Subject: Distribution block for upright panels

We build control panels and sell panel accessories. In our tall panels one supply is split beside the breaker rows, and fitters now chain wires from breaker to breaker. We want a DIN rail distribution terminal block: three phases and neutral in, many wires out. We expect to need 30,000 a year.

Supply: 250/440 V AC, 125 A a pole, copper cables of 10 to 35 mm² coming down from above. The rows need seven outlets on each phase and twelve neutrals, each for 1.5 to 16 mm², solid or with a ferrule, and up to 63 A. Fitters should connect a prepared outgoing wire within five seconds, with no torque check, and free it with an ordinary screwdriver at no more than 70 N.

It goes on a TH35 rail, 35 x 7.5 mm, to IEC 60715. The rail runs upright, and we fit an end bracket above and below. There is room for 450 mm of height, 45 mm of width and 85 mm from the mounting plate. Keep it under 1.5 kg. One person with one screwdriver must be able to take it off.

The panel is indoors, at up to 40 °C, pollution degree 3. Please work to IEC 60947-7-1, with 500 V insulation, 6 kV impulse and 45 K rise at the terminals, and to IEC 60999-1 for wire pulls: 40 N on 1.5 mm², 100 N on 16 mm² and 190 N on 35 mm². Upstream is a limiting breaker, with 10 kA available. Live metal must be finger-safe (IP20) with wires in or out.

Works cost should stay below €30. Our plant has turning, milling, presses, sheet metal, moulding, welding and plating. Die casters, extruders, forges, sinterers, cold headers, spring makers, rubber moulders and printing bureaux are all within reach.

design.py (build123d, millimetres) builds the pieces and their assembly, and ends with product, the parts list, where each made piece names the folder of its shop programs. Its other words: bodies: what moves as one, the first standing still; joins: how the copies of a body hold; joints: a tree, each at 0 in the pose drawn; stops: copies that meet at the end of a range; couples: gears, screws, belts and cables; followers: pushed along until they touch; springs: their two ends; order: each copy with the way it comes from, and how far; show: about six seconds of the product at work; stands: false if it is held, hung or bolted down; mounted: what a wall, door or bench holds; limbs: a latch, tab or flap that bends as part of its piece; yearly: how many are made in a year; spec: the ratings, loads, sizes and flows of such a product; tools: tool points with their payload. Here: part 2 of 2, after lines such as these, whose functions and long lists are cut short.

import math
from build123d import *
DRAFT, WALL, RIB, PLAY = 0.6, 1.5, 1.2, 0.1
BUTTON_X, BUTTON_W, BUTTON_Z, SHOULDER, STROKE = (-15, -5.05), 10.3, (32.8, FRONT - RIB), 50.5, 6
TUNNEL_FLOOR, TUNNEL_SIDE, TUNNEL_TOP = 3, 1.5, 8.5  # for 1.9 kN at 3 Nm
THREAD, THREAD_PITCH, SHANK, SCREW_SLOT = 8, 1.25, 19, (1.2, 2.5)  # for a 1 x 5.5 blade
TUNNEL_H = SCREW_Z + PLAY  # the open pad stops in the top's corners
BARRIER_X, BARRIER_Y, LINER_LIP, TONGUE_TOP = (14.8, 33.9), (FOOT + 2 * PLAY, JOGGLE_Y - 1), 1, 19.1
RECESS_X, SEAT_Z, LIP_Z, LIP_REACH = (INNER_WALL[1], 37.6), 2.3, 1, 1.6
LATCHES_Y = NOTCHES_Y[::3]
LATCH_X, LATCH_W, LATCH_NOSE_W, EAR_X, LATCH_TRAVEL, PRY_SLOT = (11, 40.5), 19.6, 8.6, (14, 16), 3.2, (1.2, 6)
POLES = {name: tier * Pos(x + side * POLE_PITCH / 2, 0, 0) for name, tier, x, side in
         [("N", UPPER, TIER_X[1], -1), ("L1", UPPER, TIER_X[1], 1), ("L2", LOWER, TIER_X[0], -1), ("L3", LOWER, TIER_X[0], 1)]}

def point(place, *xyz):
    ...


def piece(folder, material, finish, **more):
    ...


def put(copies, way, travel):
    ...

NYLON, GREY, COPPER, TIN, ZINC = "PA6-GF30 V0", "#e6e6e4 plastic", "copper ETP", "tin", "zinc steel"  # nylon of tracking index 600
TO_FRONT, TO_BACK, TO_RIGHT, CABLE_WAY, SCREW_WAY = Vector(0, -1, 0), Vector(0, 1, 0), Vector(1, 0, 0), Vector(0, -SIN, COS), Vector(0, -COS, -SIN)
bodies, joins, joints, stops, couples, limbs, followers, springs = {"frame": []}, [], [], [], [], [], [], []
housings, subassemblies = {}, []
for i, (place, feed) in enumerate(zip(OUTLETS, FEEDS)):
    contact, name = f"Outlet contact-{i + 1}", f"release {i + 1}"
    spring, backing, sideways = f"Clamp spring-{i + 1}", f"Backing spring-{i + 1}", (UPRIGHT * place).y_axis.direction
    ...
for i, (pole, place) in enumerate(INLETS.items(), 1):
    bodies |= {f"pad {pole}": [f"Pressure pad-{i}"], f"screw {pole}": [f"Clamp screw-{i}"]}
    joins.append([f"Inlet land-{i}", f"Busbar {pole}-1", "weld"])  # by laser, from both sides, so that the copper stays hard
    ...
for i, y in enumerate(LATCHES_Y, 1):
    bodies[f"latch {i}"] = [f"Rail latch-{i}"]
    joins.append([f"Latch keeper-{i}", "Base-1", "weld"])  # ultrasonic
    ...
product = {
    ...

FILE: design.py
    "pieces": {
        "Base": piece("base", NYLON, GREY),
        "Head cover": piece("head_cover", NYLON, GREY),
        "Barrier": piece("barrier", NYLON, GREY),
        "Liner": piece("liner", NYLON, GREY),
        "Neutral housing": piece("neutral_housing", NYLON, GREY),
        "Phase housing": piece("phase_housing", NYLON, GREY),
        "Blue button": piece("button", "PA6 V0", "#2f8be0 plastic"),
        "Black button": piece("button", "PA6 V0", "#38383a plastic"),
        "Clamp spring": piece("clamp_spring", "stainless spring steel 301", "stainless steel", flexible=True),
        "Backing spring": piece("backing_spring", "stainless spring steel 301", "stainless steel", flexible=True),
        "Outlet contact": piece("outlet_contact", COPPER, TIN, set=True),
        **{f"Busbar {pole}": piece(f"busbar_{pole.lower()}", COPPER, TIN) for pole in POLES},
        "Inlet land": piece("inlet_land", COPPER, TIN),
        "Tunnel": piece("tunnel", "sintered steel", ZINC, threads=[{"male": False, "d": THREAD, "pitch": THREAD_PITCH, "from": [0, 0, TUNNEL_H], "to": [0, 0, TUNNEL_H + TUNNEL_TOP]}]),
        "Pressure pad": piece("pressure_pad", "steel DC01", ZINC),
        "Clamp screw": piece("clamp_screw", "cold-heading steel C10C", ZINC, set=True, threads=[{"male": True, "d": THREAD, "pitch": THREAD_PITCH, "from": [0, 0, 0], "to": [0, 0, SHANK]}]),
        "Rail latch": piece("rail_latch", NYLON, GREY),
        "Latch keeper": piece("latch_keeper", NYLON, GREY),
        "Latch spring": piece("latch_spring", "stainless steel 304", "stainless steel"),
    },
    "bodies": bodies,
    "joins": joins + [[housing, "Base-1", "snap"] for housing in [*housings, "Head cover-1"]],
    "joints": joints, "stops": stops, "couples": couples, "limbs": limbs, "followers": followers, "springs": springs,
    "order": [
        *subassemblies,
        {"group": "phases", "steps": [
            {"put": ["@pole L2"]},
            {"put": ["Liner-1"], "path": [TO_FRONT * (LINER_LIP + PLAY), TO_RIGHT * 40]},
            put(["@pole L1"], TO_RIGHT, 40),
            put(["Barrier-1"], TO_RIGHT, 40),
            put(["@pole L3"], TO_RIGHT, 40)]},
        {"put": ["Base-1"]},
        put(["Rail latch-1", "Rail latch-2"], TO_BACK, 10),
        put(["Latch spring-1", "Latch spring-2"], TO_BACK, 10),
        put(["Latch keeper-1", "Latch keeper-2"], TO_BACK, 10),
        put(["@pole N"], TO_FRONT, 60),
        put(["@phases"], TO_FRONT, 60),
        put(["Head cover-1"], CABLE_WAY, 120),
        *[{"group": housing, "steps": [{"put": [housing]}, put(knobs, TO_BACK, 50)]} for housing, knobs in housings.items()],
        *[put([f"@{housing}"], TO_FRONT, 70) for housing in [*housings][::-1]],
    ],
    "show": [
        {"move": {f"tighten {pole}": 1800 for pole in POLES}, "seconds": 2},
        {"move": {f"release {i}": STROKE for i in (1, 13, 14, 15)}, "seconds": 1},
        {"move": {f"release {i}": 0 for i in (1, 13, 14, 15)}, "seconds": 1},
        {"move": {"unlatch 1": LATCH_TRAVEL, "unlatch 2": LATCH_TRAVEL}, "seconds": 1},
        {"move": {"unlatch 1": 0, "unlatch 2": 0}, "seconds": 1},
    ],
    "stands": False, "mounted": ["Base-1"],  # by its lips and the latches, between end brackets
    "spec": {"size": [40.5, 72.3, 408], "grams": 1200, "volts": 440, "amps": 125, "hz": 50, "ka": 10, "bil_kv": 6, "watts_lost": 8, "ip": 20,  # ka: behind a limiting breaker
             "swap": {"pull": TO_FRONT, "grip": "Head cover-1", "release": "unlatch 1", "live": False, "tools": True},  # then the other latch; each stays open
             "loads": [{"joint": "tighten L1", "newton_metres": 3}, {"on": "Inlet land-2", "newtons": 190, "way": CABLE_WAY},
                       {"on": "Outlet contact-14", "newtons": 100, "way": TO_FRONT}],  # the pulls on 35 and 16 mm2
             "mates": [["Base-1", "DIN foot", point(Pos(0, y), sum(RECESS_X) / 2, 0, SEAT_Z), TO_BACK] for y in LATCHES_Y]},
}
